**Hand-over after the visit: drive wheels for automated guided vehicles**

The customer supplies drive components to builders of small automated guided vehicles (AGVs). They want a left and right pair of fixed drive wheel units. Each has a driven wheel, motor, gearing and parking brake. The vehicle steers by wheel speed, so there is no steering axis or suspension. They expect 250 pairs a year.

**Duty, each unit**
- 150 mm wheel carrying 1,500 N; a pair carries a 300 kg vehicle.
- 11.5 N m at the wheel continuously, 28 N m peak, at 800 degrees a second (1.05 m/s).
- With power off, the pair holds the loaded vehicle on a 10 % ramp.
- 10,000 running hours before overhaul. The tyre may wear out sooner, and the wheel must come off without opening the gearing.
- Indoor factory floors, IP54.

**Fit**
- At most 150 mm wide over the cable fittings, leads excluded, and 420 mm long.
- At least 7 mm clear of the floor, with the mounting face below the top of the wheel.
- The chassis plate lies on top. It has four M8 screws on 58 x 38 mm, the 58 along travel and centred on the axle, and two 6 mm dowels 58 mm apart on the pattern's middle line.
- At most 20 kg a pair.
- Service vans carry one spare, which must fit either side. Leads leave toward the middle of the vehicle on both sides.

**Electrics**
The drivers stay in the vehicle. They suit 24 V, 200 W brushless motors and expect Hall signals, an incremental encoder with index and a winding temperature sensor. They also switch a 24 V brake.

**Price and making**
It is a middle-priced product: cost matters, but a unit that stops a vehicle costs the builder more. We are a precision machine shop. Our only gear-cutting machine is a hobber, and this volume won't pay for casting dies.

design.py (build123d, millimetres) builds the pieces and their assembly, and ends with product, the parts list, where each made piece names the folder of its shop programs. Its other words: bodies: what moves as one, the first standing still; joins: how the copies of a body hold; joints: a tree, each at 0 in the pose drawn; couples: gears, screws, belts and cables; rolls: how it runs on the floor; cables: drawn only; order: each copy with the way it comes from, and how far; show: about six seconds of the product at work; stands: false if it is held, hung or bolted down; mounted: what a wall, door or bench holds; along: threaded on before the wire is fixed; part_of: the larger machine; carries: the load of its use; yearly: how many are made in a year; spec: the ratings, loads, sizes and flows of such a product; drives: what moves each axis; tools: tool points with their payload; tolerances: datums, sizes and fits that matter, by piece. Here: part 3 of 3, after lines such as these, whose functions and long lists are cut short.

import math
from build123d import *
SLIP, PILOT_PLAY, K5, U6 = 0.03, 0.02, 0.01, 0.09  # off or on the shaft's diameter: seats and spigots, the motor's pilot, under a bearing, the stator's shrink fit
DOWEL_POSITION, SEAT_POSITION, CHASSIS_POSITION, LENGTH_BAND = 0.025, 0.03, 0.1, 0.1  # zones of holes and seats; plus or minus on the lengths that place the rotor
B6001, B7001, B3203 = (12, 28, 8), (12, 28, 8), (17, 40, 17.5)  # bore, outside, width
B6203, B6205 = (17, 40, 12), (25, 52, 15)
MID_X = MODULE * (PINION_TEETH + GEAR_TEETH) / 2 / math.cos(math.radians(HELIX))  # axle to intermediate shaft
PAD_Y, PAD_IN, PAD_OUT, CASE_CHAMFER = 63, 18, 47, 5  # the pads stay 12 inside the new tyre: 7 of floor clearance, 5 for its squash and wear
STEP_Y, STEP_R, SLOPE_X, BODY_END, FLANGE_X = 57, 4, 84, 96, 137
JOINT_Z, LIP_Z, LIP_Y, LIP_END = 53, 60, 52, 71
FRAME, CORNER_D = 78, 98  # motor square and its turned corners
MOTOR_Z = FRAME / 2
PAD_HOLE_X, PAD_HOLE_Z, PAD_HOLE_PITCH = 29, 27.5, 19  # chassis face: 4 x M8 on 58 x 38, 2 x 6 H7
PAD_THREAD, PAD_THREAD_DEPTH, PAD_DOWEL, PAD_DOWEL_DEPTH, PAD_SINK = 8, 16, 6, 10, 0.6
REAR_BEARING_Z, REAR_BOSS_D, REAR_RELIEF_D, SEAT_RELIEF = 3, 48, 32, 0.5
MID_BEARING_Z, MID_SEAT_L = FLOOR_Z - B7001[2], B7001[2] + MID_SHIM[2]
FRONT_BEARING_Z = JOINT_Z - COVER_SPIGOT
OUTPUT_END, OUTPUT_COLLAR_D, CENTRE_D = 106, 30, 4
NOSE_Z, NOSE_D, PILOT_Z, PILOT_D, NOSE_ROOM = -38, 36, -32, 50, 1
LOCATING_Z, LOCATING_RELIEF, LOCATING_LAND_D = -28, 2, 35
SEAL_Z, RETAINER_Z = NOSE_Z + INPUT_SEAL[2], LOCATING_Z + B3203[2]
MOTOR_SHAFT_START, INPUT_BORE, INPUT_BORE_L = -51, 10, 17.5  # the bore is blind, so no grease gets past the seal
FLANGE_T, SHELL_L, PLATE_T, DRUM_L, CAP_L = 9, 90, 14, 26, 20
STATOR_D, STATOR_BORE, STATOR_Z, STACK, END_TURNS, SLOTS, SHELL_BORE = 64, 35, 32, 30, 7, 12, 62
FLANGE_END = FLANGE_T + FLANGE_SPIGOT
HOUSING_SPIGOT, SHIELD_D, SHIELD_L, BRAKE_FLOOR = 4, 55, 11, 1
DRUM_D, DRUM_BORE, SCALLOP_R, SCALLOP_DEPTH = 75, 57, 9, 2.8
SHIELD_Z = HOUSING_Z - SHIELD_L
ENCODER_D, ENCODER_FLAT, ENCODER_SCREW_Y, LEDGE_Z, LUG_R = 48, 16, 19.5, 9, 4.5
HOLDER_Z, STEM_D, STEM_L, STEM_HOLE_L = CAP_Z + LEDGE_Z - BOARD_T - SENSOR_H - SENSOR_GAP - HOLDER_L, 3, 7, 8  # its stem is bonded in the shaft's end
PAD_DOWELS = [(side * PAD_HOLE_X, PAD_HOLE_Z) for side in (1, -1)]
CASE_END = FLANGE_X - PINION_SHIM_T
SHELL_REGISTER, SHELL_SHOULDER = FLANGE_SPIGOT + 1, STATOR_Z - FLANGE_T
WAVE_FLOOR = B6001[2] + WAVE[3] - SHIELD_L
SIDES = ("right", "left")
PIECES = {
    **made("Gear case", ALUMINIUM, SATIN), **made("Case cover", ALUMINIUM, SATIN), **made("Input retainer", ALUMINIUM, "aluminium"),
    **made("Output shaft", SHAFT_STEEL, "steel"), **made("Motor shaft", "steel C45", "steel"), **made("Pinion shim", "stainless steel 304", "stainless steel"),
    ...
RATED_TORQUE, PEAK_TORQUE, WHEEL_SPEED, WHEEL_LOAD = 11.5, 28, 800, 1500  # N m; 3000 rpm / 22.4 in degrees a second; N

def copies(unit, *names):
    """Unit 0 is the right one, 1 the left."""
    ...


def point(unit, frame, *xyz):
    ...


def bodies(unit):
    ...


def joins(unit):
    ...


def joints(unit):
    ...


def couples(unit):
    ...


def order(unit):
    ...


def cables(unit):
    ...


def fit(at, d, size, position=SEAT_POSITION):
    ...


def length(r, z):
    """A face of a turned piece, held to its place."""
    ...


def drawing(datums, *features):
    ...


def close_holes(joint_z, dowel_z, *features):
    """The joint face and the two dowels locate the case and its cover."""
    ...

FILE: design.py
MAIN_JOURNAL = ((B6205[0] + K5) / 2, 0, FRONT_BEARING_Z + B6205[2] / 2)
TOLERANCES = {
    # The pilot bore is cut from a zero probed on the intermediate seat and the joint face, so that the bevels' axes meet.
    "Gear case": close_holes(JOINT_Z, JOINT_Z - 2, fit((0, 0, REAR_BEARING_Z + 4), B6203[1], "H7"), fit((MID_X, 0, MID_BEARING_Z + 4), B7001[1], "H7"),
                             fit((CASE_END - 15, 0, MOTOR_Z), PILOT_D, "H6"), {"at": [CASE_END, PILOT_D / 2 + 5, MOTOR_Z], "place": SEAT_POSITION},
                             *(fit((x, side * (PAD_Y - 5), z), PAD_DOWEL, "H7", CHASSIS_POSITION) for x, z in PAD_DOWELS for side in (1, -1))),
    "Case cover": close_holes(0, 2, fit((0, 0, 2), B6205[1], "H7"), fit((MID_X, 0, 2), B7001[1], "H7")),
    # The main bearing's inner ring turns under the wheel's load: h5 on the journal as drawn gives it the grip of k5.
    "Output shaft": drawing([(OUTPUT_COLLAR_D / 2 - 1, 0, FRONT_BEARING_Z), MAIN_JOURNAL], {"at": list(MAIN_JOURNAL), "size": "h5"}),
    "Motor flange": drawing([(PILOT_D / 2 + 5, 0, 0), ((PILOT_D - PILOT_PLAY) / 2, 0, PILOT_Z / 2)], fit(((PILOT_D - PILOT_PLAY) / 2, 0, PILOT_Z / 2), PILOT_D - PILOT_PLAY, "js6"),
                            fit((0, 0, LOCATING_Z + 4), B3203[1], "H6"), fit(((STATOR_D - SLIP) / 2, 0, FLANGE_T + 2), STATOR_D - SLIP, "js7"),
                            length(LOCATING_LAND_D / 2 + 1, LOCATING_Z), length(FRAME / 2 - 2, FLANGE_T), length(STATOR_D / 2 - 2, FLANGE_END)),
    "Motor shell": drawing([(FRAME / 2 - 3, 0, 0), (STATOR_D / 2, 0, SHELL_REGISTER / 2)], fit((0, 0, SHELL_REGISTER / 2), STATOR_D, "H7"), fit((0, 0, SHELL_L / 2), STATOR_D, "H6"), length(FRAME / 2 - 3, SHELL_L)),
    "Brake housing": drawing([(FRAME / 2 - 2, 0, 0), ((STATOR_D - SLIP) / 2, 0, -2)], fit(((STATOR_D - SLIP) / 2, 0, -2), STATOR_D - SLIP, "js7"), fit((0, 0, 4 - SHIELD_L), B6001[1], "H7"),
                             length(B6001[1] / 2 - 2, WAVE_FLOOR), length(DRUM_D / 2 - 4, PLATE_T + DRUM_L)),
    "Motor shaft": drawing([(B3203[0] / 2 + 1, 0, RETAINER_Z), ((B3203[0] + K5) / 2, 0, LOCATING_Z + 4)], fit((0, 0, MOTOR_SHAFT_START + 3), INPUT_BORE, "H6", DOWEL_POSITION),
                           length(INPUT_BORE / 2 + 1.5, MOTOR_SHAFT_START), length(B6001[0] / 2 + 0.3, SHIELD_Z), length(CENTRE_D / 2 + 0.7, HOLDER_Z)),
    "Rear cover": drawing([(DRUM_D / 2 - 4, 0, 0)], {"at": [LUG_R - 1.5, ENCODER_SCREW_Y, LEDGE_Z], "place": LENGTH_BAND}),
    "together": [["Motor shaft", "Bevel pinion"]],  # the pin's hole is reamed through both once the pinion is pressed in
}


def both(part):
    return part(0) + part(1)


product = {
    "name": "AGV drive wheel units, right and left",
    "yearly": 250,
    "part_of": "automated guided vehicle",
    "stands": False,
    "mounted": ["Gear case-1", "Gear case-2"],
    "pieces": PIECES,
    "bodies": {"frame": ["Gear case-1", "Gear case-2"], **bodies(0), **bodies(1)},
    "joins": both(joins),
    "joints": both(joints),
    "couples": both(couples),
    "drives": [{"joint": f"{side} wheel", "by": copies(unit, "Stator stack", "Motor rotor"), "rated": RATED_TORQUE, "peak": PEAK_TORQUE, "speed": WHEEL_SPEED, "brake": True} for unit, side in enumerate(SIDES)],
    # Supply of each unit, from its fused driver in the vehicle; the vehicle's stop circuit cuts both 24 V rails, and the brake then closes.
    #   24 V, 11 A (27 A peak), three phases: power plug, three 1.5 mm2 cores of the thick lead, phase plug and socket, stator windings
    #   5 V, 0.5 mA, the driver's temperature input: the same plugs, two thin cores of that lead, winding thermistor
    #   5 V, 20 mA, three Hall inputs: Hall plug, five-core lead, socket J1 of the Hall board
    #   24 V, 0.38 A, the driver's brake output: brake and encoder plug, two cores of the gland's lead, sockets J1 and J2 of the encoder board, brake coil
    #   5 V, 15 mA, and inputs A, B, Z: the same plug, five cores of the gland's lead, socket J1 of the encoder board
    "cables": both(cables),
    # The load comes in through the two pads, and is taken at the point between them
    "tools": [{"on": copies(unit, "Gear case")[0], "at": point(unit, Pos(), 0, (1, -1)[unit] * STEP_Y, PAD_HOLE_Z), "payload_kg": 150} for unit in (0, 1)],
    "rolls": {"along": [-1, 0, 0], "wheels": [[f"{side} wheel", *copies(unit, "Tyre")] for unit, side in enumerate(SIDES)]},
    "order": both(order),
    "carries": [{"on": copies(unit, "Tyre"), "newtons": WHEEL_LOAD, "way": [0, 0, 1]} for unit in (0, 1)],
    "show": [{"move": {"roll": 480}, "seconds": 3}, {"move": {"roll": 0}, "seconds": 3}],
    "tolerances": TOLERANCES,
    "spec": {"grams": 18000,  # an estimate: 8 to 10 kg a unit
             "volts": 24, "watts": 400, "ip": 54, "rpm": 3000,  # watts: the output of both motors
             "loads": [{"joint": f"{side} wheel", "newton_metres": PEAK_TORQUE} for side in SIDES]},
}
